We need a CO2/O2 incubator for cell culture labs: a warm, humid cabinet that keeps a set carbon dioxide and oxygen level round plates and flasks. Several people usually share one, and whenever somebody fetches a plate, everyone else's cultures lose their gas. I want them to reach one level, and look at the rest, without that. Plan on 2,000 a year.

Inside, give me at least 140 litres and three shelves that carry 6 kg each. Users load standard 127.76 x 85.48 mm plates in stacks up to 90 mm high. It must hold up to 45 °C in a 20 °C room, in nearly saturated air, without wet walls or a fogged view. What that air touches is wiped with 70 % ethanol; loose items come out without tools and go through 121 °C steam. Customers also feed in their own probe, with a 25 mm plug. Two cabinets get stacked, under 2 m in all, in a bay 750 mm wide and 850 mm deep to the wall. Our stand takes feet at 590 x 580 mm. Keep it under 95 kg empty. Some rooms need it to open to the left, some to the right. Opening should take one hand and under 50 N. It stays locked in a power cut, but a keyholder must still get in.

Supplies are 230 V, 50 Hz on a standard IEC cord, 400 W at most, plus CO2 and nitrogen at 0.03 MPa in 5 mm bore hose. IEC 61010-1 applies, and a failed controller mustn't cook the cultures. Aim for a factory cost of €1,800. We have a general metalwork shop that machines, cuts, forms, welds and paints, and the usual outside firms for castings, forgings, plastics, rubber, extrusions, glass, plating and electronics.

**Design reasoning**

## What the numbers ask for

- **Shelves.** 6 kg is 59 N; I design for 70 N a shelf.
- **Heat.** About 2.3 m² of 25 mm foam at 0.035 W/m K and 25 K loses 2.3 × 0.035 / 0.025 × 25 ≈ 81 W, before edges and seals. I fit 300 W for warm-up and recovery after the door has been open.
- **Door.** It comes to about 14 kg, centred 315 mm from its pins. With hinges 697 mm apart, the upper one is pulled by 137 N × 315 / 697 = 62 N.
- **Footprint.** The stand fixes the feet at 590 x 580 mm. The body over them is 620 mm wide and 636 mm deep, and its 35 mm feet stand 2.5 mm out at each side.

## Keeping the gas while one plate leaves

| Question | Chosen | Alternative | Why it loses |
|---|---|---|---|
| Access | four small glass doors | one full glass door | opens the whole 490 x 665 mm mouth, 0.33 m², against 0.042 m² |
| Even heat | foil heaters on the liner | water jacket | 20 mm round five faces (1.52 m²) adds 30 kg: 108 kg in all |
| Shelf carriers | ribs pressed into the walls | loose racks | more pieces to steam, more crevices to wipe |
| Outer door hold | magnets in the gasket | side latch | pulls at one edge; the seal is 2.8 m round |
| Shell | painted steel | stainless throughout | works against the cost aim where no humid air reaches |
| Insulation | sawn boards | foam poured in place | needs fixtures and buries heaters and leads |

Each window is 395 x 115 mm, and 390 x 110 mm inside its silicone seal, so a 90 mm stack passes. Windows and shelves share a 153 mm pitch, and each shelf surface lies within 1 mm of its seal's lower edge, so vessels slide out level.

A 470 mm shelf can't pass a 390 mm opening. The four doors therefore hang in a pressed stainless frame that itself swings open. A lever on the frame turns behind a bridge on the cabinet and draws the frame on to the chamber gasket.

The panes are 5 mm glass, clamped between rubber pads. Plastic bushes 8.4 mm long keep the screws off the glass and set the squeeze: 5 mm of glass and two 2 mm pads pressed to 1.7 mm. Toughening follows drilling, at a glass works.

## Chamber, shelves and wet air

The liner is 0.8 mm stainless, 490 mm wide, 665 mm high and 517 mm deep. Ten ribs a side carry the shelves, overlapping them by 7 mm when centred and 4 mm when a shelf is pushed fully aside. Dimples above each rib hold the shelf down as it is drawn.

A shelf is 0.8 mm perforated sheet with 12 mm edges. The rear edge steps up 17 mm early and runs back as a lip, which keeps stacks from under the fan cover. If the front and rear edges alone share 70 N over 460 mm, each sees 35 × 460 / 8 = 2,010 N mm. Divided by 0.8 × 12² / 6 = 19.2 mm³, that is 105 MPa.

An 80 mm fan draws air into a duct at the back, down over a water pan and up through the shelves. Its motor sits outside, behind a bulkhead. Surplus moisture settles on a cooled copper rod above the pan instead of on the walls. A 60 W heater in the outer door is there to keep the glass warmer than the air's dew point.

Duct, fan, covers, pan, shelves and both port caps come out by hand. They are of stainless steel, polypropylene and silicone, which stand steam.

## When the controller or the power fails

A second thermistor, with its own comparator on the control board, is meant to drop a relay in the heater feed, whatever the controller does. Cut-outs on the roof, floor and door heaters open at 60 °C. Mains units sit behind the bulkhead, and toothed washers and studs earth the painted panels.

The electric lock needs power to open, so it stays shut in a power cut. A key under the door swings a cam on to the lock's release pin.

## Opening to either side

Both cabinet sides and both door edges carry the same hinge holes, backed by welded nut plates. The front panel has hinge and bridge holes on both sides too. Unused hinge and bridge holes are plugged.

## Making 2,000 a year

| Pieces | Material | Process | What it asks of the shape |
|---|---|---|---|
| Shell, deck, door skin and back | steel DC01, painted | laser or turret, brake | open corners, tapped collars in 1 mm sheet |
| Rear cover, connection panel | galvanised steel | laser or turret | holes clear of folds |
| Liner walls and back, frame, door liner, pan | stainless 304 | pressed | rounded bends, holes pierced afterwards |
| Shelves, duct, covers | stainless 304 | laser or turret, brake | sound webs between holes |
| Hinge leaves, lever, bridge | stainless 304 | laser, bent or curled | play at the pins |
| Wall spacers | steel DC01, painted | laser, bent round a block in a press | legs 98.5 mm long and 42 mm apart leave no room for a brake's punch |
| Insulation | foam | sawn, bored | flat boards |
| Bezel; fan; latches; keepers | ABS; PP; PBT-GF30; acetal | injection moulding | draft, even walls |
| Chamber and window seals, caps | silicone | compression moulding | sections that strip from a mould; port caps slit afterwards |
| Door gasket | TPE | extruded, mitred, welded | one constant section |
| Grips | aluminium 6063-T6 | extruded, sawn, routed | one constant section |
| Condensing rod | copper, silver plated | bent | radius of two diameters |

Drawing dies go only where a fold can't make the shape. Motor, sensors, valves, relays, supply, foil heaters, lock, small hinges, feet and screws are bought, which also serves the cost aim.

## Building it from the inside out

1. Weld the liner; tape on heaters and cut-outs.
2. Weld and paint the shell; fit feet and foam.
3. Slide in the liner from the front; fit front panel, chamber gasket, top and lock.
4. Fit motor, sensors, valves, supply and board from the rear; wire, pipe and close.
5. Fit fan, duct, covers, pan and shelves.
6. Hang the inner frame, then the outer door.

## Check against the brief

The model below has neither pull-out stops for the shelves nor a stacking frame; both hold up its release.

| Target | Verdict |
|---|---|
| Reach one level, see the rest | to be tested; one glass door opens 0.042 m² |
| 140 L | met: 168 L gross, about 161 L after wall pads and frame recess |
| Three shelves, 6 kg each | to be tested; 105 MPa in the edges at 70 N |
| 90 mm stacks | met: 110 mm clear through the windows; over the last 14 mm of the top shelf the fan cover leaves only 66 mm, so the step in each shelf's rear edge keeps stacks 17 mm ahead of its end (14, 2 for the gap behind the shelf and 1 for play), and five rows (5 × 85.48 = 427 mm) still fit in 433 mm |
| 45 °C in a 20 °C room | to be tested; 300 W against an estimated 81 W |
| Dry walls and clear view | to be tested, together with how near saturation pan and rod keep the air |
| Ethanol and steam | to be tested; loose items come out by hand, the port's outer cap too: a cover clamped by the box's screws would shut it in, so the cover hangs on two shouldered bushes and lifts off while the box stays screwed |
| 25 mm plug | met for the plug: with port cover and caps off, the bore leaves 30 − 25 = 5 mm; solid caps and 5 mm slots would keep its lead out, so both caps are slit from rim to grip, for leads up to about 5 mm, and the cover has an 8 mm notch; the caps' tightness, with and without a lead, is to be tested |
| Two under 2 m | missed: two cabinets take 1,810 mm, but need a stacking frame between them; how it carries and ties the upper one in less than 190 mm has to be worked out, and the strength of the stack tested |
| Bay 750 mm wide | met with the door shut: 667 mm over grip and cable loop; between side walls it can't swing its full 170°; 90° fits with the cabinet off-centre, and how far beyond that it opens, and whether shelves then clear the inner frame, is to be tested |
| Bay 850 mm deep | met over screen and wall spacers: 25 + 69 + 636 + 100 = 830 mm; 30 mm spacers would leave the plug 70 mm short, and whether plug and hoses keep within the 100 mm is to be tested |
| Feet 590 x 580 mm | met: centres 2 × 295 = 590 mm and 599 − 19 = 580 mm apart |
| Under 95 kg | met: 78 kg |
| Opens either way | to be tested; holes are mirrored |
| One hand, under 50 N | to be tested; estimated 25 N |
| Locked without power, key entry | to be tested |
| 400 W | met: 340 W at 230 V, of which heaters take 300 W and the 24 V units 31 W, with 9 W for the supply's losses and the board |
| IEC cord, 5 mm hoses | met: a C14 inlet, and 6 mm barbs for the 5 mm bore; gas flow at 0.03 MPa to be tested, and with it how closely valves and sensors keep the set CO2 and oxygen levels |
| IEC 61010-1, independent limit | to be tested |
| €1,800 | not costed; quotes and shop hours for 2,000 a year have to be added up before release, which will also show whether the shop can make that many; painted shell, sawn foam and bought units serve it |

These weak spots remain:

- Shelves have no pull-out stop; past about 295 mm the hand carries them. This need is missed: each needs a stop short of that, released by hand for steaming. What it catches on, and how a hand frees it without spilling plates, has to be worked out.
- A stacked cabinet's feet reach only 0.5 mm on to the side panels' edges, so the top's flanges and their screws share the load. No tie between the two cabinets is included, only an M5 thread in each side panel. A stacking frame must set the feet on the side panels and bolt both cabinets together, within the 190 mm left under 2 m; tipping with doors open is to be tested. Its section, its bolts and their threads in both cabinets have to be worked out; until then no cabinet may stand on another.
- The outer door swings 170° and needs free space beside the bay's front. Between side walls, 750 − 667 = 83 mm won't allow that. There the cabinet must stand 30 mm off-centre, away from its hinges: at 90° the screen's face is 315 mm to the pins plus 85 mm, or 400 mm, from the cabinet's middle, and the wall 750 / 2 + 30 = 405 mm. That leaves 5 mm there, and 375 − 30 − 318 = 27 mm for the hand beside the grip. If shelves don't clear the inner frame then, a door's width must be free beside each bay.
- Toughened panes come from outside, so a broken one can't be replaced from our own shop; spares have to be ordered along with them.

design.py (build123d, millimetres) builds the pieces and their assembly, and ends with product, the parts list, where each made piece names the folder of its shop programs. Its other words: bodies: what moves as one, the first standing still; joins: how the copies of a body hold; joints: a tree, each at 0 in the pose drawn; stops: copies that meet at the end of a range; followers: pushed along until they touch; cables: drawn only; order: each copy with the way it comes from, and how far; show: about six seconds of the product at work; bends: pressed aside as the other moves; carries: the load of its use; yearly: how many are made in a year; spec: the ratings, loads, sizes and flows of such a product. Part 1 of 3:

FILE: design.py
"""Multigas CO2/O2 incubator, 161 L, with four inner glass doors."""
from functools import cache
from itertools import pairwise
from math import atan2, cos, degrees, hypot, radians, tan

from build123d import *


# Cabinet; its front face is y = 0
WIDTH, DEPTH, HEIGHT, UNDERSIDE, DECK = 620, 636, 905, 25, 105
EDGE = WIDTH / 2
SHEET, THIN, PLATE, HEAVY = 1, 0.8, 1.5, 2
INSIDE = EDGE - SHEET
NEST = 0.3  # a side, where a painted tray goes between painted walls
BULKHEAD, FOAM, RETURN = 555, 25, 16
BAY, BULKHEAD_TOP = BULKHEAD + SHEET, HEIGHT - SHEET - FOAM
SEAM, SCREW_LINE, BAY_MID, SIDE_FLANGE = DECK - 0.5, 20, 63, (54, 28)
FOOT_X, FOOT_Y = 295, (19, 599)
SERVICE_Y, SERVICE_LENGTH = 305, 434
CABLE_HOLE = (56, 52)
SPACER_X, SPACER_Z, SPACER_OUT, SPACER_PITCH = 298, 832, 100, 64  # meant to clear plug and hoses, which is to be tested
VENTS, VENT_SLOT, VENT_PITCH, VENT_COUNT = [(100, 280), (100, 840)], (30, 5), 14, 20
LOCK_Z, LOCK_SLOT, SWITCH_X = 77, (17, 34), 44
WASHER = 0.8  # toothed, to bite through paint
COLLAR = {3: 1.0, 4: 1.2, 5: 1.3}  # heights of the tapped collars
JOIST_Y, JOIST_H, JOIST_LEG = (100, 400), 24, 20
NUT_PLATE, NUT_COLLAR = (22, 54, 3), 2  # behind each leaf of the door hinges

# Chamber
ROOM_W, ROOM_H, ROOM_BACK, ROOM_R, FLOOR = 490, 665, 517, 30, 165
MID = FLOOR + ROOM_H / 2
BACK_DEPTH, ROOF_LEG, MOUTH_GAP, ROOT_GAP = 25, 40, 3.8, 0.15
WALL_LENGTH = ROOM_BACK - BACK_DEPTH
LEDGE, LEDGE_PITCH, LEDGES, RIB_R, DIMPLE_PITCH = 263, 51, 10, 3, 150
# Length, lower and upper edge against the ledge, height, and the slopes of ends, lower and upper flank
RIB, DIMPLE = (400, -38, 0.1, 10, (60, 65, 10)), (93, -39, -9, 7.5, (75, 35, 55))
STAY, STAY_Y = (15, 14, 360), 10
SHELF_W, SHELF_D, SHELF_H, SHELF_Y, STACK_STOP = 470, 450, 12, 255, 17
SHELF_Z = [LEDGE + k * LEDGE_PITCH for k in (2, 5, 8)]
PERF_D, PERF_PITCH, PERF_COUNT = 10, (20, 17), (22, 24)
RAIL_X, RAIL_Y, RAIL_LENGTH, RAIL_LEG = 188, 250, 460, 24
PAN_W, PAN_L, PAN_H, PAN_Y = 250, 430, 62, 297
BEAD, BEADS = (340, 4, 2), [(-110, 40), (110, 40)]
DUCT_W, DUCT_Y, DUCT_Z, KEYHOLE_DROP = 310, 482, (246, 811), 7
PIN_NECK, PIN_LENGTH = 4.9, ROOM_BACK - DUCT_Y + 0.4
HOOD_W, HOOD_Z, HOOD_DEPTH, HOOK_Z = 290, (738, 809), 16, 789  # cut off square above a shelf on the top support
COVER_W, COVER_Y, COVER_Z, TAB_X = 300, 333, (236, 256), 100
FAN_Z, FAN_D, FAN_Y, BLADES, SHAFT = 766, 80, 503, 12, 6
FAN_H, FAN_SEAT, FAN_BORE, RING_SEAT = 18, 11, 16, 12
BUSH_D, BUSH_NOSE, BUSH_END, SEAL_BACK = 16, 3, 551, THIN + 2.5
PORT, PORT_BORE, PORT_D, PORT_END = (-195, 780), 30, 32, 580
PORT_COVER, PORT_PITCH, PORT_WINDOW, BOX_D, BOX_WALL = (90, 150), 120, (70, 90), 72, 2
HANGER_D, HANGER_RIM, HANGER_H = 6, 0.8, 2.3  # shouldered bushes that carry the port cover
ROD, ROD_D, ROD_Y, ROD_DROP, ROD_END, ROD_BEND, ROD_LEAD = (30, 335), 8, 497, 95, 580, 16, 1
PROBES = [(-70, 660), (70, 660), (0, 590), (-80, 590)]  # CO2, O2, temperature, high limit
GAS_X, SAMPLE_X, VENT_X, NIPPLE_Z, NIPPLE_END = (-100, -50), -140, 100, 520, 572
HOSE_Y, VALVE_Z, FILTER_Z, VALVE_LIFT = 590, 450, 380, 4.5
VENT_FILTER_Z, OUTLET_X = 584, 70
BOARD, BOARD_SIZE, BOARD_PITCH, STANDOFF = (190, 400), (150, 100), (140, 90), 10
BOARD_T, BOARD_CORNER, TRIMMER = 1.6, 2, (-20, 30)
WIRE_HOLE, GROMMET = (260, 200), 22
# The mains units on the bulkhead: x, z, width, height, depth and the reach of their screws
SUPPLY, RELAYS, LIMIT_RELAY = (175, 285, 99, 97, 30, 57), (155, 150, 90, 58, 28, 52), (250, 140, 30, 30, 35, 22)
EARTH, BOND, ROOF_BOND, LINER_BOND, SKIN_BOND = (-250, 560), (-220, 560), (150, 470), (-130, -339), (-130, 95)  # earth studs
INLET_X, MAINS_X, EAR = -250, -200, 30
FOIL, CUT_OUT, DOOR_CUT_OUT, CUT_OUT_H = 1.5, (150, 410), (-100, 240), 8
# First pin of each plug on the control board
PLUGS = {"supply": (-10, -42), "relays": (10, -42), "door": (28, -42), "lock": (48, -42), "door switch": (68, -30), "cooler": (68, -16),
         "N2 valve": (68, -2), "CO2 valve": (68, 12), "fan": (68, 26), "thermistor": (50, 42), "CO2 sensor": (30, 42), "O2 sensor": (10, 42),
         "limit sensor": (-10, 42), "limit relay": (-68, -2)}

# Inner frame and glass doors
FRAME_W, FRAME_H, FRAME_Y, RECESS_W, RECESS_H, RECESS_D = 510, 700, -6, 446, 634, 20
WINDOW_W, WINDOW_H, WINDOW_R, WINDOW_PITCH = 395, 115, 42.5, 153
WINDOW_Z = [MID + (k - 1.5) * WINDOW_PITCH for k in range(4)]
GLASS_W, GLASS_H, GLASS_R, GLASS_T, GLASS_Y = 420, 138, 52, 5, 5.3
PAD, SQUEEZED, CLAMP_T, STRIP_T, CLAMP_BORE = 2, 0.85, 3, 4, 7
PAD_GAP = PAD * SQUEEZED
CLAMP_X, CLAMP_PITCH, PLATE_Y = -182, 32, GLASS_Y - PAD_GAP - CLAMP_T
BUTT_PIN, BUTT_Z, BUTT_SCREW_X, BUTT_PITCH = (-220.3, PLATE_Y - 2.5), (-29, 29), -205, 20
LATCH_X, STEM, STEM_END, TONGUE = 161, 8, 6.6, 14
RIM_X, RIM_PITCH, KEEPER_T = 234, 36, 3.5
FRAME_PIN_D, FRAME_HINGE_LENGTH, FRAME_HINGE_X, HINGE_PAD = 4, 58, 270, 1
LEAF_LIFT = HINGE_PAD * SQUEEZED
FRAME_PIN = (-260, FRAME_Y - LEAF_LIFT - PLATE - FRAME_PIN_D / 2 - 0.1)
FRAME_HINGE_Z = WINDOW_Z[::3]
LEVER_LIFT, SHOULDER, KNOB_ARM, JOGGLE, LEVER_TIP = 5, 8, 35, 3, 10
SLEEVE_X, SLEEVE_W, SLEEVE_WALL, SLEEVE_PARTING = 23, 17, 1.5, HEAVY / 2 - JOGGLE
LEVER_Y = FRAME_Y - LEVER_LIFT
BRIDGE_X, BRIDGE_Z, BRIDGE_SPAN, BRIDGE_PITCH = 264, 511, 44, 64

# Outer door
DOOR_FRONT, DOOR_BACK, DOOR_BOTTOM = -69, -18, 60
DOOR_MID, DOOR_HEIGHT = (HEIGHT + DOOR_BOTTOM) / 2, HEIGHT - DOOR_BOTTOM
GASKET_W, GASKET_H, GASKET_Z, GASKET_BAND = 614, 790, 503, 20
MAGNET = (10, 3, 14.2)  # width, thickness, height over the door
DOOR_PIN_D, DOOR_HINGE_LENGTH, DOOR_HINGE_Z, DOOR_HINGE_PITCH, DOOR_SCREW_Y = 6, 70, (133, 830), 40, -32
DOOR_PIN = (-EDGE - HEAVY - DOOR_PIN_D / 2 - 0.1, -9)
DOOR_CLIP, FRAME_CLIP = (5, 11, 0.7), (3.2, 7, 0.6)  # DIN 6799: groove, outside, thickness
GRIP_LIP, GRIP_LEG, GRIP_FRONT, GRIP_SCREW, GRIP_PITCH = 8, 2.5, 4.5, 16, 330
BEZEL_W, BEZEL_H, BEZEL_Z, BEZEL_D, BEZEL_WALL = 220, 254, 695, 25, 2.5
SCREEN_W, SCREEN_H, SCREEN_Z, SCREEN_D = 152, 92, -6, 19
DISPLAY = (165, 104, 12)
TRUNK_Z, TRUNK_D, TRUNK_LENGTH, CLIP_X, CLIP_Z = (88, 106), 14, 400, 280, 102
STRIKE_Z, KEY_Y, KEY_PITCH = 74.5, -40, 56
CAM_Z, CAM_REACH, KEY_OPENING = 89, 38, (47, 20)
DOOR_ENTRY = (-100, sum(TRUNK_Z) / 2)
DOOR_SLOTS = CABLE_SLOT, CAM_SLOT = (*DOOR_ENTRY, 44, 12), (13, CAM_Z, 46, 6)  # x, z, length, width

ABOVE = (Align.CENTER, Align.CENTER, Align.MIN)
BELOW = (Align.CENTER, Align.CENTER, Align.MAX)
SIDES = (-1, 1)


def front(x, y, z):
    return Plane((x, y, z), (1, 0, 0), (0, -1, 0)).location


def rear(x, y, z):
    return Plane((x, y, z), (-1, 0, 0), (0, 1, 0)).location


def flank(x, y, z, way=1):
    """Facing away from the middle, or toward it with way = -1."""
    out = way if x > 0 else -way
    return Plane((x, y, z), (0, out, 0), (out, 0, 0)).location


def down(x, y, z):
    return Plane((x, y, z), (1, 0, 0), (0, 0, -1)).location


def pair(centre, pitch):
    return centre - pitch / 2, centre + pitch / 2


def lifted(places, height):
    return [place * Pos(0, 0, height) for place in places]


# Where the panels lie
SIDE_AT = [flank(s * EDGE, 0, 0, -1) for s in SIDES]
BASE_AT, DECK_AT, TOP_AT = Pos(0, 0, UNDERSIDE), down(0, 0, DECK), down(0, 0, HEIGHT)
FRONT_AT, KICK_AT, POST_AT = rear(0, 0, 0), front(0, SHEET, 0), rear(0, SHEET, 0)
REAR_AT, BULKHEAD_AT = front(0, DEPTH, 0), rear(0, BULKHEAD, 0)
REAR_FOAM_AT, WIRE_AT = front(0, BULKHEAD, 0), rear(WIRE_HOLE[0], BAY, WIRE_HOLE[1])
BACK_AT, DUCT_AT, FRAME_AT = rear(0, WALL_LENGTH, MID), rear(0, DUCT_Y, 0), rear(0, FRAME_Y, MID)
SKIN_AT, INNER_AT, BEZEL_AT = rear(0, DOOR_FRONT, 0), front(0, DOOR_BACK, 0), front(0, DOOR_FRONT, BEZEL_Z)
LINER_AT, TRUNK_AT = front(0, DOOR_BACK + COLLAR[3] + THIN, GASKET_Z), front(0, DOOR_BACK + TRUNK_D, 0)
RAIL_AT = [Pos(s * RAIL_X, RAIL_Y, DECK) * Rot(Z=90 - 90 * s) for s in SIDES]
GLASS_AT = [front(0, GLASS_Y, z) for z in WINDOW_Z]
LEVER_AT, KEY_AT, LOCK_AT = front(RIM_X, LEVER_Y, MID), down(0, KEY_Y, DOOR_BOTTOM), front(0, 2 * SHEET, LOCK_Z)
GASKET_AT = [front(0, DOOR_BACK, GASKET_Z) * Rot(Z=turn) * Pos(size / 2, 0, 0) * Rot(90, 0, 180)
             for turn, size in ((0, GASKET_W), (180, GASKET_W), (90, GASKET_H), (270, GASKET_H))]

# Mouths of the threads, each facing its screw's head
FRONT_SCREWS = [front(s * 274, SHEET, z) for s in SIDES for z in (141, 871)]
KICK_SCREWS = [front(s * 292, SHEET, BAY_MID) for s in SIDES]
FRAME_HINGE_SCREWS = [front(s * FRAME_HINGE_X, SHEET, z) for s in SIDES for mid in FRAME_HINGE_Z for z in pair(mid, RIM_PITCH)]
BRIDGE_SCREWS = [front(s * BRIDGE_X, SHEET, z) for s in SIDES for z in pair(BRIDGE_Z, BRIDGE_PITCH)]
TOP_SCREWS = [flank(s * (INSIDE - NEST), y, HEIGHT - 16) for s in SIDES for y in (SCREW_LINE, 320)]
CORNER_SCREWS = [rear(s * SPACER_X, DEPTH - 2 * SHEET, HEIGHT - 16) for s in SIDES]
HINGE_SCREWS, DOOR_HINGE_SCREWS = ([flank(s * x, y, z) for s in SIDES for mid in DOOR_HINGE_Z for z in pair(mid, DOOR_HINGE_PITCH)]
                                   for x, y in ((EDGE, SCREW_LINE), (INSIDE, DOOR_SCREW_Y)))
STACK_HOLES = [flank(s * EDGE, SCREW_LINE, DOOR_MID) for s in SIDES]
SERVICE_SCREWS = [flank(s * EDGE, y, BAY_MID) for s in SIDES for y in pair(SERVICE_Y, SERVICE_LENGTH - 20)]
REAR_SCREWS = [rear(s * SPACER_X, DEPTH - SHEET, z) for z in (BAY_MID, 130, 470) for s in SIDES]
SPACER_SCREWS = [rear(s * SPACER_X, DEPTH - SHEET, z) for s in SIDES for z in pair(SPACER_Z, SPACER_PITCH)]
PORT_SCREWS = [rear(PORT[0], DEPTH, z) for z in pair(PORT[1], PORT_PITCH)]
RAIL_SCREWS = [down(s * (RAIL_X + 14), y, DECK) for s in SIDES for y in pair(RAIL_Y, 380)]
UNIT_SCREWS = [rear(x + s * EAR, BAY, z) for x, z in ((0, FAN_Z), *PROBES, ROD) for s in SIDES]
UNIT_SCREWS += [rear(x + s * ear, BAY, z) for x, z, *_, ear in (SUPPLY, RELAYS, LIMIT_RELAY) for s in SIDES]
VALVE_SCREWS = [rear(x + s * 17, BAY, VALVE_Z) for x in GAS_X for s in SIDES]
BOARD_POSTS = [rear(x, BULKHEAD, z) for x in pair(BOARD[0], BOARD_PITCH[0]) for z in pair(BOARD[1], BOARD_PITCH[1])]
LOCK_SCREWS = [front(s * 20, 2 * SHEET, LOCK_Z) for s in SIDES]
GRIP_SCREWS = [flank(s * (INSIDE - NEST), DOOR_FRONT + GRIP_SCREW, DOOR_MID + k * GRIP_PITCH) for s in SIDES for k in (-1, 0, 1)]
LINER_SCREWS = [rear(x, DOOR_BACK, GASKET_Z + z) for s in SIDES
                for x, z in [(s * 276, k * 165) for k in (-2, -1, 1, 2)] + [(k * 110, s * 364) for k in SIDES]]
TRUNK_SCREWS = [rear(s * 150, DOOR_BACK, TRUNK_Z[0] - 9) for s in SIDES]
CLIP_SCREWS = [rear(s * CLIP_X, DOOR_BACK, CLIP_Z) for s in SIDES]
STRIKE_SCREWS = [rear(x, DOOR_BACK, STRIKE_Z) for x in pair(0, DOOR_HINGE_PITCH)]
KEY_SCREWS = [down(x, KEY_Y, DOOR_BOTTOM + SHEET + NEST) for x in pair(0, KEY_PITCH)]
BEZEL_SCREWS = [rear(s * 94, DOOR_FRONT, BEZEL_Z + z) for s in SIDES for z in (-105, 60)]
KEEPER_SCREWS = [front(RIM_X, FRAME_Y, z) for mid in WINDOW_Z for z in pair(mid, RIM_PITCH)]
LEAF_SCREWS = [front(-RIM_X, FRAME_Y, z) for mid in FRAME_HINGE_Z for z in pair(mid, RIM_PITCH)]
PIVOT = front(RIM_X, FRAME_Y, MID)
CLAMP_HOLES = [(CLAMP_X, k * CLAMP_PITCH) for k in (-1, 0, 1)]
BUTT_HOLES = [(BUTT_SCREW_X, z) for mid in BUTT_Z for z in pair(mid, BUTT_PITCH)]

# What passes through the back of the chamber, and through the lower rear panel
DUCT_PINS = [front(s * 130, ROOM_BACK, z) for s in SIDES for z in (300, 690)]
NIPPLES = [rear(x, ROOM_BACK, NIPPLE_Z) for x in (*GAS_X, SAMPLE_X, VENT_X)]
WALL_SEALS = [rear(x, ROOM_BACK, z) for x, z in (*PROBES, ROD, (0, FAN_Z))]
SHAFT_AT, PORT_AT = WALL_SEALS[-1], rear(PORT[0], ROOM_BACK, PORT[1])
FITTINGS = [rear(x, DEPTH, BAY_MID) for x in (*GAS_X, SAMPLE_X, OUTLET_X)]
EARTH_STUDS = [Pos(*spot, UNDERSIDE) for spot in (EARTH, BOND)]
FEET = [Pos(s * FOOT_X, y, 0) for s in SIDES for y in FOOT_Y]


def outline(*corners):
    """A face through these corners; a third number rounds its corner."""
    with BuildSketch() as face:
        Polygon(*[corner[:2] for corner in corners], align=None)
        for x, y, radius in (corner for corner in corners if len(corner) == 3):
            fillet(face.vertices().sort_by_distance((x, y, 0))[0], radius)
    return face.sketch


def turned(*corners):
    """The body of revolution of an outline in (r, z)."""
    with BuildPart() as body:
        with BuildSketch(Plane.XZ):
            add(outline(*corners))
        revolve(axis=Axis.Z)
    return body.part


def tube(outer, bore, length):
    return turned((bore / 2, 0), (outer / 2, 0), (outer / 2, length), (bore / 2, length))


def fold(points, t, radius=None):
    """The section of a sheet bent along these points; its metal lies to their left."""
    radius = radius or t
    ways = [(Vector(b) - Vector(a)).normalized() for a, b in pairwise(points)]
    lefts = [Vector(-way.Y, way.X) for way in ways]
    near, far = [], []
    for point, m, n in zip(points, lefts[:1] + lefts, lefts + lefts[-1:]):
        across, turn = Vector(point) + (m + n) * (t / (1 + m.dot(n))), m.cross(n).Z
        near.append(point + ((radius + t * (turn > 0),) if turn else ()))
        far.append((across.X, across.Y) + ((radius + t * (turn < 0),) if turn else ()))
    return outline(*near, *far[::-1])


def bent(points, t, width, radius=None):
    """A strip of that width along y, bent along points in (x, z)."""
    with BuildPart() as strip:
        with BuildSketch(Plane.XZ):
            add(fold(points, t, radius))
        extrude(amount=width / 2, both=True)
    return strip.part


def tray(xs, ys, t, x_flanges, y_flanges=(0, 0)):
    """A sheet on z = 0 with its edges folded up by these heights; the corners stay open."""
    with BuildPart() as sheet:
        for plane, way, span, heights, ends, others in ((Plane.XZ, -1, xs, x_flanges, ys, y_flanges), (Plane.YZ, 1, ys, y_flanges, xs, x_flanges)):
            start, end = ends[0] + 2 * t * bool(others[0]), ends[1] - 2 * t * bool(others[1])
            points = dict.fromkeys([(span[0], heights[0]), (span[0], 0), (span[1], 0), (span[1], heights[1])])
            with BuildSketch(plane.offset(way * start)):
                add(fold(list(points), t))
            extrude(amount=way * (end - start))
    return sheet.part


def slab(width, length, t, corner=0, at=(0, 0), spots=(), d=0):
    """A flat plate on z = 0, with holes of diameter d."""
    with BuildPart() as plate:
        with BuildSketch():
            with Locations(at):
                RectangleRounded(width, length, corner) if corner else Rectangle(width, length)
            if spots:
                with Locations(*spots):
                    Circle(d / 2, mode=Mode.SUBTRACT)
        extrude(amount=t)
    return plate.part


def holes(seat, places, d, reach=6):
    """Holes at these places of the product, in the piece that is being built and lies at seat."""
    with Locations(*[seat.inverse() * place for place in places]):
        Cylinder(d / 2, 2 * reach, mode=Mode.SUBTRACT)


def collars(seat, places, d, t=SHEET, raised=False):
    """Tapped collars, drawn away from the screw's head or raised toward it."""
    with Locations(*[seat.inverse() * place for place in lifted(places, COLLAR[d] if raised else -t)]):
        Cylinder((d + t) / 2, COLLAR[d], align=BELOW)
    holes(seat, places, d, 3)


def window(at, width, height):
    with Locations(at):
        Box(width, height, 8, mode=Mode.SUBTRACT)


def ring(section, width, height, corner):
    """A section in (outward, z), led round a rounded rectangle."""
    with BuildPart() as seal:
        with BuildSketch() as plan:
            RectangleRounded(width, height, corner)
        with BuildSketch(Plane.XZ.shift_origin((width / 2, 0, 0))) as profile:
            add(section)
        sweep(profile.sketch, plan.wire())
    return seal.part


def form(t, lift, bosses):
    """The solid under a pressed sheet's lower face (lift 0) or upper face (lift t).
    A boss is width, length, corner, height, slope, bend radius and places; each stands on the one before."""
    with BuildPart() as tool:
        with Locations((0, 0, lift)):
            Box(900, 900, 30, align=BELOW)
        level = lift
        for width, length, corner, height, slope, radius, places in bosses:
            grow = lift * tan(radians(45 - slope / 2))
            with BuildSketch(Plane.XY.offset(level)):
                with Locations(*places):
                    RectangleRounded(width + 2 * grow, length + 2 * grow, corner + grow)
            extrude(amount=height, taper=slope)
            fillet(tool.edges().group_by(Axis.Z)[-1], radius + lift)
            land = tool.faces().filter_by(Plane.XY).filter_by_position(Axis.Z, level - 0.01, level + 0.01)[0]
            fillet([edge for wire in land.inner_wires() for edge in wire.edges()], radius + t - lift)
            level += height
    return tool.part


def pressed(t, bosses, width, length, corner=0, tool=form):
    with BuildPart() as sheet:
        add(slab(width, length, 100, corner))
        add(tool(t, t, bosses), mode=Mode.INTERSECT)
        add(tool(t, 0, bosses), mode=Mode.SUBTRACT)
    return sheet.part


# ---- Cabinet


@cache
def make_left_side():
    def left(places):
        return [place for place in places if place.position.X < 0]

    with BuildPart() as side:
        add(tray((SHEET, DEPTH - SHEET), (UNDERSIDE, HEIGHT), SHEET, SIDE_FLANGE))
        window((SERVICE_Y, 65), 380, 38)
        holes(SIDE_AT[0], left(TOP_SCREWS + CORNER_SCREWS), 4.5)
        holes(SIDE_AT[0], [flank(-EDGE, *CABLE_HOLE)], 16)
        holes(SIDE_AT[0], left(HINGE_SCREWS), 5.5)
        collars(SIDE_AT[0], left(STACK_HOLES), 5)
        collars(SIDE_AT[0], left(FRONT_SCREWS + KICK_SCREWS + FRAME_HINGE_SCREWS + BRIDGE_SCREWS), 4)
        collars(SIDE_AT[0], left(SERVICE_SCREWS + REAR_SCREWS + SPACER_SCREWS), 4)
    return side.part


def make_right_side():
    with BuildPart() as side:
        mirror(make_left_side(), Plane.YZ)
    return side.part


def make_top():
    """Its front edge laps the front panel's upper flange."""
    deep = HEIGHT - BULKHEAD_TOP
    with BuildPart() as top:
        add(tray((NEST - INSIDE, INSIDE - NEST), (2 * SHEET - DEPTH, -2 * (SHEET + NEST)), SHEET, (deep, deep), (deep, 0)))
        collars(TOP_AT, TOP_SCREWS + CORNER_SCREWS, 4)
    return top.part


def make_base():
    with BuildPart() as base:
        add(tray((-INSIDE, INSIDE), (2 * SHEET, DEPTH - 2 * SHEET), HEAVY, (17, 17), (17, 17)))
        holes(BASE_AT, lifted(FEET, UNDERSIDE), 12.5)
        holes(BASE_AT, RAIL_SCREWS, 16, DECK)  # for the driver
        holes(BASE_AT, EARTH_STUDS, 4)
    return base.part


def make_deck():
    with BuildPart() as deck:
        add(tray((-INSIDE, INSIDE), (-BULKHEAD, -2 * SHEET), SHEET, (18, 18), (18, 11)))
        holes(DECK_AT, RAIL_SCREWS, 4.5)
    return deck.part


def make_joist():  # carries the chamber's weight across the deck to the sides
    return bent([(-JOIST_LEG, JOIST_H), (0, JOIST_H), (0, 0), (JOIST_LEG, 0)], SHEET, WIDTH - 8)


def make_lock_post():  # leads the pull on the lock into base and deck
    with BuildPart() as post:
        add(tray((-32, 32), (UNDERSIDE + 19, DECK - 12), SHEET, (14, 14)))
        add(slab(57, DECK - UNDERSIDE - 6, SHEET, 2, (0, (DECK + UNDERSIDE) / 2 + 1)))
        add(slab(*LOCK_SLOT, SHEET, 2, (0, LOCK_Z)), mode=Mode.SUBTRACT)
        holes(POST_AT, LOCK_SCREWS, 3.4)
    return post.part


def make_nut_plate():
    spots, t = [(0, y) for y in pair(0, DOOR_HINGE_PITCH)], NUT_PLATE[2]
    with BuildPart() as plate:
        add(slab(*NUT_PLATE, 3))
        with Locations(*spots):
            Cylinder((5 + t) / 2, t + NUT_COLLAR, align=ABOVE)
            Hole(2.5)
        Hole(2)  # pilot
    return plate.part


def make_bulkhead():
    with BuildPart() as wall:
        add(tray((-INSIDE, INSIDE), (DECK - 18, BULKHEAD_TOP), SHEET, (20, 20)))
        for places, d in ((NIPPLES, 10), (WALL_SEALS, 12), ([PORT_AT], 36), (BOARD_POSTS, 4.2)):
            holes(BULKHEAD_AT, places, d, 50)
        holes(BULKHEAD_AT, [WIRE_AT], GROMMET)
        collars(BULKHEAD_AT, UNIT_SCREWS + VALVE_SCREWS, 4)
    return wall.part


def make_front_panel():
    ends, half = (DECK, HEIGHT - SHEET), EDGE - SIDE_FLANGE[0] - 2
    with BuildPart() as panel:
        add(slab(WIDTH, ends[1] - ends[0], SHEET, 1, (0, sum(ends) / 2)))
        for end in ends:
            window((0, end), 2 * half + 3, 5)
        add(tray((-half, half), ends, SHEET, (0, 0), (RETURN, RETURN)))  # flanges that stiffen it against the door's magnets
        add(slab(ROOM_W + 2 * MOUTH_GAP, ROOM_H + 2 * MOUTH_GAP, SHEET, ROOM_R + MOUTH_GAP, (0, MID)), mode=Mode.SUBTRACT)
        holes(FRONT_AT, FRONT_SCREWS + FRAME_HINGE_SCREWS + BRIDGE_SCREWS, 4.5)
    return panel.part


def bay_panel():
    return slab(WIDTH, SEAM - 0.5 - UNDERSIDE, SHEET, 1, (0, (SEAM - 0.5 + UNDERSIDE) / 2))


def make_kick_panel():
    with BuildPart() as panel:
        add(bay_panel())
        add(slab(*LOCK_SLOT, SHEET, 2, (0, LOCK_Z)), mode=Mode.SUBTRACT)
        holes(KICK_AT, KICK_SCREWS, 4.5)
        holes(KICK_AT, LOCK_SCREWS, 7)
        holes(KICK_AT, [front(SWITCH_X, 0, LOCK_Z)], 14)
    return panel.part


def make_connection_panel():  # its flange stiffens it against plug and hoses, and roofs the mains tabs
    top, half = SEAM - 0.5, EDGE - SIDE_FLANGE[1] - 2
    with BuildPart() as panel:
        add(bay_panel())
        window((0, top), 2 * half + 3, 5)
        add(tray((-half, half), (UNDERSIDE, top), SHEET, (0, 0), (0, 24)))
        window((INLET_X, BAY_MID), 27.4, 31.4)  # snap-in IEC C14 inlet
        window((MAINS_X, BAY_MID), 19.2, 12.9)
        holes(REAR_AT, FITTINGS, 8.2)
        holes(REAR_AT, REAR_SCREWS[:2], 4.5)
    return panel.part


def make_service_cover():
    return slab(SERVICE_LENGTH, 76, SHEET, 4, (0, 1), [(x, 0) for x in pair(0, SERVICE_LENGTH - 20)], 4.5)


def make_rear_cover():
    with BuildPart() as cover:
        add(slab(WIDTH, HEIGHT - SEAM - 0.5, SHEET, 0, (0, (HEIGHT + SEAM + 0.5) / 2)))
        with BuildSketch():
            with Locations(*VENTS), GridLocations(VENT_PITCH, 0, VENT_COUNT, 1):
                SlotOverall(*VENT_SLOT, rotation=90)
        extrude(amount=SHEET, mode=Mode.SUBTRACT)
        window(PORT, *PORT_WINDOW)
        holes(REAR_AT, REAR_SCREWS[2:] + SPACER_SCREWS + CORNER_SCREWS, 4.5)
        holes(REAR_AT, [rear(BOARD[0] - TRIMMER[0], DEPTH, BOARD[1] + TRIMMER[1])], 7)  # to set the high limit
        collars(REAR_AT, PORT_SCREWS, 4)
    return cover.part


def keyhole(slot, eye):
    """A slot that ends at the origin, over its eye."""
    with BuildSketch() as hole:
        with Locations((0, -KEYHOLE_DROP / 2)):
            SlotCenterToCenter(KEYHOLE_DROP, slot, rotation=90)
        with Locations((0, -KEYHOLE_DROP)):
            Circle(eye / 2)
    return hole.sketch


def make_port_cover():  # lifts off by hand; its notch lets a probe's lead out
    with BuildPart() as cover:
        with BuildSketch():
            RectangleRounded(*PORT_COVER, 4)
            with Locations(*[(0, y - 0.2) for y in pair(0, PORT_PITCH)]):
                add(keyhole(HANGER_D + 0.4, 9), mode=Mode.SUBTRACT)
            with Locations((22, -PORT_COVER[1] / 2)):
                SlotOverall(90, 8, rotation=90, mode=Mode.SUBTRACT)
            with Locations((0, 25)), GridLocations(10, 0, 7, 1):
                SlotOverall(*VENT_SLOT, rotation=90, mode=Mode.SUBTRACT)
        extrude(amount=SHEET)
    return cover.part


def make_port_box():  # parts the access port from the electrics, and drains outward
    with BuildPart() as box:
        add(slab(*PORT_COVER, BOX_WALL, 4, (0, 0), [(0, y) for y in pair(0, PORT_PITCH)], 4.5))
        for inset, mode in ((0, Mode.ADD), (BOX_WALL, Mode.SUBTRACT)):
            with BuildSketch():
                RectangleRounded(PORT_WINDOW[0] - 1 - 2 * inset, PORT_WINDOW[1] - 1 - 2 * inset, 8 - inset)
            extrude(amount=BOX_D - inset, taper=2, mode=mode)
            fillet(box.edges().filter_by_position(Axis.Z, BOX_D - inset - 0.1, BOX_D - inset + 0.1), 4 - inset)
        Hole(PORT_D / 2 + 0.3)
    return box.part


def hat(span, rise, pitch, width, t):
    """A bridge of that clear span and height, on two feet with screw holes."""
    foot, leg = pitch / 2 + 7, span / 2
    with BuildPart() as bridge:
        add(bent([(-foot, 0), (-leg, 0), (-leg, rise), (leg, rise), (leg, 0), (foot, 0)], t, width))
        fillet(bridge.edges().filter_by(Axis.Z).group_by(lambda edge: round(abs(edge.center().X)))[-1], 3)
        with GridLocations(pitch, 0, 2, 1):
            Hole(2.25)
    return bridge.part


def make_wall_spacer():
    return hat(42, SPACER_OUT - PLATE, SPACER_PITCH, 20, PLATE)


def make_rear_foam():
    with BuildPart() as board:
        add(slab(2 * (INSIDE - FOAM) - 1, BULKHEAD_TOP - DECK, FOAM, at=(0, (BULKHEAD_TOP + DECK) / 2)))
        for places, d in ((NIPPLES + WALL_SEALS, 20), ([PORT_AT], 36), (UNIT_SCREWS + VALVE_SCREWS, 10), ([WIRE_AT], 30)):
            holes(REAR_FOAM_AT, places, d, 50)
    return board.part


def make_side_foam():
    return slab(BULKHEAD - 35, BULKHEAD_TOP - DECK, FOAM)


def make_top_foam():
    return slab(WIDTH - 30, BULKHEAD - RETURN - 2, FOAM)


def make_bottom_foam():
    return slab(2 * RAIL_X - 4, BULKHEAD - FOAM - RETURN - 2, FOAM)


def make_edge_foam():  # on the deck, outside each rail
    return slab(INSIDE - FOAM - RAIL_X - RAIL_LEG - 3, BULKHEAD - FOAM - RETURN - 2, FOAM)


# ---- Chamber

WALL_FORM = [(450, 576, 25, 7, 45, 4, [(0, 0)])]
BACK_FORM = [(ROOM_W, ROOM_H, ROOM_R, BACK_DEPTH + 15, 0, 12, [(0, 0)])]
PAN_FORM = [(PAN_W - 18, PAN_L - 18, 33, PAN_H, 8, 6, [(0, 0)])]


def ridge(lift, length, low, high, height, slopes):
    """A rounded ridge with sloping flanks, grown by lift."""
    (x0, low0, high0), (x1, low1, high1) = ([side + lift / cos(radians(slope)) - z * tan(radians(slope)) for side, slope in zip((length / 2, -low, high), slopes)]
                                            for z in (-1, height + lift))
    with BuildPart() as body:
        with Locations(Pos(-x0, high0, -1) * Rot(X=90)):
            Wedge(2 * x0, height + lift + 1, low0 + high0, x0 - x1, high0 - high1, x0 + x1, high0 + low1, align=Align.MIN)
        fillet(body.edges().filter_by(lambda edge: edge.bounding_box().size.Z > 1), 2 * RIB_R + lift)
        fillet(body.edges().group_by(Axis.Z)[-1], RIB_R + lift)
    return body.part


@cache
def support(t, lift, rib, dimples):
    """A rib carries the shelf above it; its two dimples hold down the shelf below."""
    with BuildPart() as cell:
        with Locations((0, DIMPLE[1] - 4.5, lift)):
            Box(RIB[0] + 12, LEDGE_PITCH - 2 if rib else -DIMPLE[1], 3, align=(Align.CENTER, Align.MIN, Align.MAX))
        if rib:
            add(ridge(lift, *RIB))
        if dimples:
            with GridLocations(DIMPLE_PITCH, 0, 2, 1):
                add(ridge(lift, *DIMPLE))
        land = cell.faces().filter_by(Plane.XY).filter_by_position(Axis.Z, lift - 0.01, lift + 0.01)[0]
        fillet([edge for wire in land.inner_wires() for edge in wire.edges()], RIB_R + t - lift)
    return cell.part


def wall_form(t, lift, bosses):
    with BuildPart() as tool:
        add(form(t, lift, bosses))
        add([support(t, lift, k < LEDGES, k > 0).moved(Pos(0, LEDGE - MID + k * LEDGE_PITCH, bosses[0][3])) for k in range(LEDGES + 1)])
    return tool.part


def make_chamber_wall():
    return pressed(THIN, WALL_FORM, WALL_LENGTH - 2 * ROOT_GAP, ROOM_H - 2 * ROOF_LEG, tool=wall_form)


def make_chamber_roof():
    half, leg = ROOM_W / 2 + THIN, ROOF_LEG + THIN
    return bent([(-half, leg), (-half, 0), (half, 0), (half, leg)], THIN, WALL_LENGTH, ROOM_R)


def make_chamber_floor():
    """The roof's shape, with two beads that guide the water pan."""
    length, width, high = BEAD
    with BuildPart() as floor:
        add(make_chamber_roof())
        for z, mode in ((THIN, Mode.ADD), (0, Mode.SUBTRACT)):
            with BuildSketch(Plane.XY.offset(z)):
                with Locations(*BEADS):
                    SlotOverall(length + 2 * high, width + 2 * high, rotation=90)
            extrude(amount=high, taper=45, mode=mode)
    return floor.part


def make_chamber_back():
    with BuildPart() as back:
        add(pressed(THIN, BACK_FORM, 600, 750).moved(Pos(0, 0, -15)))
        split(bisect_by=Plane.XY)
        for places, d in ((NIPPLES, 6.1), (WALL_SEALS, 13), ([PORT_AT], PORT_D)):
            holes(BACK_AT, places, d)
    return back.part


def make_rail():
    rise = FLOOR - THIN - DECK
    with BuildPart() as rail:
        add(bent([(RAIL_LEG, rise), (0, rise), (0, 0), (RAIL_LEG, 0)], SHEET, RAIL_LENGTH))
        collars(RAIL_AT[1], RAIL_SCREWS[2:], 4)
    return rail.part


def make_stay():  # keeps the roof's and the floor's front edge straight
    high, wide, length = STAY
    return bent([(0, high), (0, 0), (wide, 0)], THIN, length)


def make_chamber_gasket():
    """A lip that the frame bends by 1.2, on a band; two legs of its foot grip the liner's edge, and the third snaps behind the front panel."""
    foot = [(THIN, 0), (0.3, -8), (1.4, -8), (2, 0), (3, 0), (3.1, -6), (3.9, -6), (MOUTH_GAP + 1, -2), (MOUTH_GAP + 1, -SHEET),
            (MOUTH_GAP + 0.4, -SHEET), (MOUTH_GAP + 0.4, 0)]
    lip = [(13, 0), (13, 2, 1), (10, 2), (3.6, 6.35, 0.5), (2.9, 5.3, 0.5), (7.4, 2), (-1.6, 2, 1)]
    inner_leg = [(-1.2, -5), (-0.6, -5), (0, -3.5), (0, 0)]
    return ring(outline(*foot, *lip, *inner_leg), ROOM_W, ROOM_H, ROOM_R)


def make_shelf():
    """Its rear edge steps up early and runs back as a lip, to keep stacks from under the fan cover."""
    (across, along), (columns, rows) = PERF_PITCH, PERF_COUNT
    spots = [((i - columns / 2 + 0.25 + j % 2 / 2) * across, (j - (rows - 1) / 2) * along) for j in range(rows) for i in range(columns)]
    step, lip = SHELF_D / 2 - STACK_STOP + THIN, SHELF_H - THIN
    with BuildPart() as shelf:
        add(tray((-SHELF_W / 2, SHELF_W / 2), (THIN - SHELF_D / 2, step), THIN, (SHELF_H, SHELF_H), (THIN - SHELF_H, SHELF_H / 2)))
        add(bent([(step, SHELF_H / 2), (step, lip), (SHELF_D / 2, lip)], THIN, SHELF_W - 4 * THIN).moved(Rot(Z=90)))
        with Locations(*spots):
            Cylinder(PERF_D / 2, 4, mode=Mode.SUBTRACT)
    return shelf.part


def make_water_pan():
    return pressed(THIN, PAN_FORM, PAN_W, PAN_L, 42)


def make_duct():
    deep = ROOM_BACK - DUCT_Y - 0.5
    with BuildPart() as duct:
        add(tray((-DUCT_W / 2, DUCT_W / 2), DUCT_Z, THIN, (deep, deep), (0, deep)))
        holes(DUCT_AT, [SHAFT_AT], 56, 50)
        with BuildSketch():
            with Locations(*[(pin.position.X, pin.position.Z - 0.2) for pin in DUCT_PINS]):
                add(keyhole(PIN_NECK + 0.4, 10))
            for s in SIDES:
                with Locations((s * (HOOD_W - THIN) / 2, HOOK_Z + 8)):
                    Rectangle(2, 16)
                with Locations((s * TAB_X, COVER_Z[1] + 0.5)):
                    Rectangle(22, 4)
        extrude(amount=THIN, mode=Mode.SUBTRACT)
    return duct.part


def make_fan_cover():
    """Open below; a hook on each side hangs in the duct."""
    lip = HOOD_DEPTH + THIN + 0.4
    with BuildPart() as hood:
        add(tray((-HOOD_W / 2, HOOD_W / 2), HOOD_Z, THIN, (HOOD_DEPTH, HOOD_DEPTH), (0, HOOD_DEPTH)))
        with BuildSketch(*[Plane.YZ.offset(x) for x in (-HOOD_W / 2, HOOD_W / 2 - THIN)]):
            add(outline((HOOK_Z, HOOD_DEPTH), (HOOK_Z + 10, HOOD_DEPTH), (HOOK_Z + 10, lip + 5, 2), (HOOK_Z - 4, lip + 5, 2), (HOOK_Z - 4, lip), (HOOK_Z, lip)))
        extrude(amount=THIN)
    return hood.part


COVER_SLOPE = degrees(atan2(COVER_Z[1] - COVER_Z[0], DUCT_Y - COVER_Y))
COVER_AT = down(0, COVER_Y, COVER_Z[0]) * Rot(X=COVER_SLOPE)


def make_pan_cover():
    length = hypot(COVER_Z[1] - COVER_Z[0], DUCT_Y - COVER_Y) - 14
    with BuildPart() as cover:
        add(tray((-COVER_W / 2, COVER_W / 2), (-length, 0), THIN, (100, 100)))
        with Locations((0, -length - 6.5, 0)):
            Box(COVER_W - 8, 13, THIN, align=ABOVE)
        with Locations(*[(s * TAB_X, -length - 17, 0) for s in SIDES]):
            Box(20, 8, THIN, align=ABOVE)
        split(bisect_by=Plane(COVER_AT.inverse() * Pos(0, 0, FLOOR)))
    return cover.part


def d_section(d):
    with BuildSketch() as section:
        Circle(d / 2)
        split(bisect_by=Plane.YZ.offset(d / 2 - 1), keep=Keep.BOTTOM)
    return section.sketch


def make_fan():
    with BuildPart() as fan:
        Cylinder(FAN_D / 2, 2, align=ABOVE)
        with BuildSketch(Plane.XY.offset(2)):
            with PolarLocations(FAN_D / 2 - 9, BLADES):
                SlotOverall(16, 1.9, rotation=30)
            Circle(5.6)
        extrude(amount=FAN_H - 2, taper=1)
        add(turned((5.04, RING_SEAT), (6, RING_SEAT), (6, FAN_H), (4.98, FAN_H)), mode=Mode.SUBTRACT)
        disc = fan.faces().filter_by(Plane.XY).sort_by(Axis.Z)[1]
        fillet([edge for wire in disc.inner_wires() for edge in wire.edges()], 0.6)
        for d, deep, draft in ((SHAFT + 0.4, FAN_SEAT, 0.7), (SHAFT - 0.08, FAN_BORE, 0)):  # blind, so that it goes on one way only
            with BuildSketch():
                add(d_section(d))
            extrude(amount=deep, taper=draft, mode=Mode.SUBTRACT)
        with BuildSketch(Plane.YZ):  # the slit lets a spring ring close the hub on the shaft
            add(outline((-0.8, FAN_SEAT), (0.8, FAN_SEAT), (0.9, FAN_H), (-0.9, FAN_H)))
        extrude(amount=SHAFT, both=True, mode=Mode.SUBTRACT)
    return fan.part


def make_shaft_bush():  # floats in a wall seal, and so follows the shaft
    bore, length = SHAFT / 2 + 0.1, BUSH_END - ROOM_BACK
    return turned((bore, -BUSH_NOSE), (ROD_D / 2, -BUSH_NOSE), (ROD_D / 2, SEAL_BACK), (BUSH_D / 2, SEAL_BACK), (BUSH_D / 2, length), (bore, length))


def make_port_tube():
    return tube(PORT_D, PORT_BORE, PORT_END - ROOM_BACK)


def make_port_cap():
    plug = PORT_BORE / 2 + 0.3
    with BuildPart() as cap:
        add(turned((0, 0), (plug - 3.2, 0, 1), (plug - 3, -12), (plug - 1, -12), (plug, -9), (plug, 0), (19, 0), (19, 3, 1), (6, 3, 1), (5.5, 12, 2), (0, 12)))
        with Locations((7.5, 0, 0)):  # slit, to close round a probe's lead
            Box(12, 0.3, 30, align=(Align.MIN, Align.CENTER, Align.CENTER), mode=Mode.SUBTRACT)
    return cap.part


def make_wall_seal():
    bore = ROD_D / 2 - 0.3
    return turned((bore, -2), (9, -2, 0.8), (9, 0.1), (6.7, 0.1), (6.7, THIN - 0.1), (9, THIN - 0.1), (7, SEAL_BACK), (bore + 1, SEAL_BACK), (bore, SEAL_BACK - 1.5))


def swept(points, radius, outer, bore=0):
    """A rod or hose along these points."""
    with BuildPart() as run:
        with BuildLine() as path:
            FilletPolyline(*points, radius=radius)
        with BuildSketch(Plane(points[0], z_dir=Vector(points[1]) - Vector(points[0]))):
            Circle(outer / 2)
            if bore:
                Circle(bore / 2, mode=Mode.SUBTRACT)
        sweep(path=path.wire())
    return run.part


def make_condensing_rod():
    with BuildPart() as rod:
        add(swept([(0, 0, -ROD_DROP), (0, 0, 0), (0, ROD_END - ROD_Y, 0)], ROD_BEND, ROD_D))
        chamfer([edge for face in rod.faces().filter_by(GeomType.PLANE) for edge in face.edges()], ROD_LEAD)
    return rod.part


def make_control_board():
    return slab(*BOARD_SIZE, BOARD_T, BOARD_CORNER, (0, 0), [(x, y) for x in pair(0, BOARD_PITCH[0]) for y in pair(0, BOARD_PITCH[1])], 3.2)


# ---- Hinges and pins


def knuckles(t, pin, length, middle):
    """A hinge's eyes along y, curled up from a leaf on z = 0 that lies toward +x: the middle one or the outer two."""
    bore, half = pin / 2 + 0.1, round(length / 4)
    spans = [(-half, half)] if middle else [(-length / 2, -half - 0.2), (half + 0.2, length / 2)]
    with BuildPart() as eyes:
        for start, end in spans:
            with BuildSketch(Plane.XZ.offset(-start)):
                with Locations((0, bore + t)):
                    Circle(bore + t)
                    Circle(bore, mode=Mode.SUBTRACT)
                Rectangle(bore + t + 0.5, bore + t, align=Align.MIN, mode=Mode.SUBTRACT)
                Rectangle(bore + t + 0.5, t, align=Align.MIN)
            extrude(amount=start - end)
    return eyes.part


def leaf(t, pin, length, middle, screw_x, pitch, d):
    root, tip = pin / 2 + 0.6 + t, screw_x + 10
    with BuildPart() as hinge:
        with BuildSketch():
            add(outline((root, -length / 2), (tip, -length / 2, 5), (tip, length / 2, 5), (root, length / 2)))
            with Locations(*[(screw_x, y) for y in pair(0, pitch)]):
                Circle(d / 2, mode=Mode.SUBTRACT)
        extrude(amount=t)
        add(knuckles(t, pin, length, middle))
    return hinge.part


def make_cabinet_leaf():
    return leaf(HEAVY, DOOR_PIN_D, DOOR_HINGE_LENGTH, True, SCREW_LINE - DOOR_PIN[1], DOOR_HINGE_PITCH, 5.5)


def make_door_leaf():
    return leaf(HEAVY, DOOR_PIN_D, DOOR_HINGE_LENGTH, False, DOOR_PIN[1] - DOOR_SCREW_Y, DOOR_HINGE_PITCH, 5.5)


def make_frame_leaf():
    return leaf(PLATE, FRAME_PIN_D, FRAME_HINGE_LENGTH, False, -RIM_X - FRAME_PIN[0], RIM_PITCH, 4.5)


def make_frame_bracket():
    """The fixed half of a frame hinge, with the pin's axis over the origin."""
    bore, rise, screw = FRAME_PIN_D / 2 + 0.1, -FRAME_PIN[1], -FRAME_HINGE_X - FRAME_PIN[0]
    root, half = -bore - 2 * PLATE, FRAME_HINGE_LENGTH / 2
    with BuildPart() as bracket:
        with BuildSketch():
            add(outline((screw - 7, -half, 2), (root, -half), (root, half), (screw - 7, half, 2)))
        extrude(amount=PLATE)
        add(bent([(screw, 0), (-bore, 0), (-bore, rise)], PLATE, 2 * round(half / 2)))
        add(knuckles(PLATE, FRAME_PIN_D, FRAME_HINGE_LENGTH, True).moved(Pos(-bore - PLATE, 0, rise) * Rot(Y=90)))
        with Locations(*[(screw, y) for y in pair(0, RIM_PITCH)]):
            Hole(2.25)
    return bracket.part


def make_hinge_pad():
    return slab(29, FRAME_HINGE_LENGTH, HINGE_PAD, 4, (-5.5, 0), [(0, y) for y in pair(0, RIM_PITCH)], 4.5)


def headed_pin(d, length):
    """The outline of a pin that hangs from its head on z = 0."""
    r, rim = d / 2, d / 2 + 1.5
    return [(0, -length), (r - 0.3, -length), (r, 0.3 - length), (r, 0), (rim, 0), (rim, 1.5), (rim - 0.5, 2), (0, 2)]


def grooved_pin(d, length, groove, low, high):
    with BuildPart() as pin:
        add(turned(*headed_pin(d, length)))
        add(tube(d, groove, high - low).moved(Pos(0, 0, low)), mode=Mode.SUBTRACT)
    return pin.part


def pin_sizes(d, hinge_length, groove, _, clip):
    """Diameter, length, and the groove for a DIN 6799 clip under the hinge."""
    return d, hinge_length + 3, groove, -hinge_length - clip - 0.25, -hinge_length - 0.2


DOOR_PIN_SIZES = pin_sizes(DOOR_PIN_D, DOOR_HINGE_LENGTH, *DOOR_CLIP)
FRAME_PIN_SIZES = pin_sizes(FRAME_PIN_D, FRAME_HINGE_LENGTH, *FRAME_CLIP)
DUCT_PIN_SIZES = (6, PIN_LENGTH, PIN_NECK, -1.6, 0)


def make_door_pin():
    return grooved_pin(*DOOR_PIN_SIZES)


def make_frame_pin():
    return grooved_pin(*FRAME_PIN_SIZES)


def make_duct_pin():  # a weld stud, with a neck for the duct
    return grooved_pin(*DUCT_PIN_SIZES)


# ---- Inner frame and glass doors

FRAME_FORM = [(RECESS_W, RECESS_H, 40, RECESS_D, 0, 2.5, [(0, 0)])]


def make_frame():
    with BuildPart() as frame:
        add(pressed(SHEET, FRAME_FORM, FRAME_W, FRAME_H, 35))
        with BuildSketch(Plane.XY.offset(RECESS_D)):
            with GridLocations(0, WINDOW_PITCH, 1, len(WINDOW_Z)):
                RectangleRounded(WINDOW_W, WINDOW_H, WINDOW_R)
        extrude(amount=SHEET, mode=Mode.SUBTRACT)
        holes(FRAME_AT, KEEPER_SCREWS + LEAF_SCREWS + [PIVOT], 4.3)
    return frame.part

def make_window_seal():
    """A channel that pinches the window's edge, with a lip that the glass bends by 0.8."""
    channel = [(-2.5, -SHEET - 1.5, 0.8), (2.5, -SHEET - 1.5, 0.5), (2.5, 0.3 - SHEET), (0, 0.3 - SHEET), (0, 0), (11, 0)]
    lip = [(11, 1.5, 0.5), (9.8, 1.5), (3.8, 4.65, 0.5), (3.25, 3.6, 0.5), (7.2, 1.5), (-2.5, 1.5, 1)]
    return ring(outline(*channel, *lip), WINDOW_W, WINDOW_H, WINDOW_R)


def make_glass():  # to be toughened by a glass works, since the shop has no such step
    with BuildPart() as glass:
        add(slab(GLASS_W, GLASS_H, GLASS_T, GLASS_R, (0, 0), CLAMP_HOLES, CLAMP_BORE))
        with Locations((LATCH_X, 0)):
            Hole(STEM / 2 + 0.3)
    return glass.part


def make_hinge_plate():
    with BuildPart() as plate:
        add(slab(37, 92, CLAMP_T, 5, (CLAMP_X - 10.5, 0), CLAMP_HOLES, 4.5))
        with Locations(*BUTT_HOLES):
            Hole(1.5)
    return plate.part


def make_front_pad():
    return slab(23, 88, PAD, 5, (CLAMP_X - 2.5, 0), CLAMP_HOLES, CLAMP_BORE)


def make_back_pad():
    return slab(13, 2 * CLAMP_PITCH + 13, PAD, 6, (CLAMP_X, 0), CLAMP_HOLES, CLAMP_BORE)


def make_clamp_bush():  # locates the glass, keeps the screw off it and sets the pads' squeeze
    return tube(CLAMP_BORE - 0.2, 4.2, GLASS_T + 2 * PAD_GAP)


def make_backing_strip():
    return slab(12, 2 * CLAMP_PITCH + 12, STRIP_T, 5.5, (CLAMP_X, 0), CLAMP_HOLES, 4)


TONGUE_FACE = GLASS_Y - FRAME_Y
LATCH_PARTING = TONGUE_FACE - 3.3


def make_latch():
    """A hollow grip with a tongue, and a stem through the glass."""
    with BuildPart() as latch:
        for plane, high in ((Plane.XY.offset(LATCH_PARTING), 6), (Plane(down(0, 0, LATCH_PARTING)), LATCH_PARTING)):
            with BuildSketch(plane):
                with Locations((5.5, 0)):
                    RectangleRounded(65, 20, 4)
            extrude(amount=high, taper=2)
        add(turned((0, 0), (11.2, 0), (11.5, LATCH_PARTING), (11.25, LATCH_PARTING + 7, 1), (0, LATCH_PARTING + 7)))
        with Locations((19, 0, LATCH_PARTING + 6), (28, 0, LATCH_PARTING + 6)):
            Cone(1.3, 0.6, 0.5, align=ABOVE)
        with BuildSketch(Plane.YZ.offset(36)):
            add(outline((-TONGUE / 2, LATCH_PARTING), (TONGUE / 2, LATCH_PARTING), (TONGUE / 2 - 0.1, TONGUE_FACE - 1.2),
                        (3, TONGUE_FACE), (-3, TONGUE_FACE), (0.1 - TONGUE / 2, TONGUE_FACE - 1.2)))
        extrude(amount=22)
        with BuildSketch():
            with Locations((5.5, 0)):
                RectangleRounded(60, 15, 2)
        extrude(amount=LATCH_PARTING + 3.6, taper=1, mode=Mode.SUBTRACT)
        fillet(latch.edges().filter_by_position(Axis.Z, LATCH_PARTING + 3.5, LATCH_PARTING + 3.7).filter_by(lambda edge: edge.bounding_box().size.Z < 0.01), 1)
        add(turned((1.4, -STEM_END), (STEM / 2, -STEM_END), (STEM / 2, 0), (STEM / 2 + 0.15, 12), (1.2, 12)))
    return latch.part


def make_keeper():
    """Its lip overhangs the recess; the tongue comes to rest on the block behind it."""
    with BuildPart() as keeper:
        with BuildSketch():
            with Locations((-5.5, 0)):
                RectangleRounded(33, 48, 3)
        extrude(amount=KEEPER_T, taper=2)
        with Locations(*[(0, y) for y in pair(0, RIM_PITCH)]):
            Hole(2.25)
        with Locations((-17, -TONGUE / 2 - 1.5)):
            Box(8, 3, 3, align=BELOW)
    return keeper.part


@cache
def make_lever():
    with BuildPart() as lever:
        add(bent([(-KNOB_ARM - 11, 0), (10, 0), (10 + 2 * JOGGLE, -JOGGLE), (SLEEVE_X + 12, -JOGGLE)], HEAVY, 22))
        fillet(lever.edges().filter_by(Axis.Z).group_by(Axis.X)[0], 10)
        with Locations(*[(SLEEVE_X + 10, s * (LEVER_TIP / 2 + 5), 0) for s in SIDES]):
            Box(22, 10, 10, mode=Mode.SUBTRACT)
        Hole(2.85)
        with Locations((-KNOB_ARM, 0)):
            Hole(2.25)
        with Locations((SLEEVE_X + 7, 0)):  # keys the sleeve
            Hole(2)
    return lever.part


def make_sleeve():
    """Moulded over the lever's tongue; its bevels lead it under the bridge."""
    half, thick = SLEEVE_W / 2, HEAVY / 2 + SLEEVE_WALL
    side = [(half - 0.1, -thick), (half, 0), (half - 0.05, thick - 1.5), (half - 4.5, thick)]
    with BuildPart() as sleeve:
        with BuildSketch(Plane.YZ.offset(SLEEVE_X)):
            with Locations((0, SLEEVE_PARTING)):
                add(outline(*side, *[(-y, z) for y, z in side[::-1]]))
        extrude(amount=16)
        split(bisect_by=Plane((SLEEVE_X + 12, 0, SLEEVE_PARTING + thick), z_dir=(-1.6, 0, -4)))
        add(make_lever(), mode=Mode.SUBTRACT)
    return sleeve.part


def make_bridge():
    return hat(BRIDGE_SPAN, HEAVY - JOGGLE + SLEEVE_WALL - LEVER_Y, BRIDGE_PITCH, 11, HEAVY)


# ---- Outer door

LINER_FORM = [(534, 710, 20, 14, 20, 3, [(0, 0)])]


def make_door_skin():
    deep = DOOR_BACK - DOOR_FRONT
    with BuildPart() as skin:
        add(tray((-EDGE, EDGE), (DOOR_BOTTOM, HEIGHT), SHEET, (deep, deep), (deep, deep)))
        holes(SKIN_AT, DOOR_HINGE_SCREWS, 5.5)
        holes(SKIN_AT, GRIP_SCREWS + KEY_SCREWS, 3.4)
        holes(SKIN_AT, BEZEL_SCREWS, 4)
        holes(SKIN_AT, [BEZEL_AT], GROMMET)
        window(SKIN_AT.inverse() * KEY_AT, *KEY_OPENING)
    return skin.part
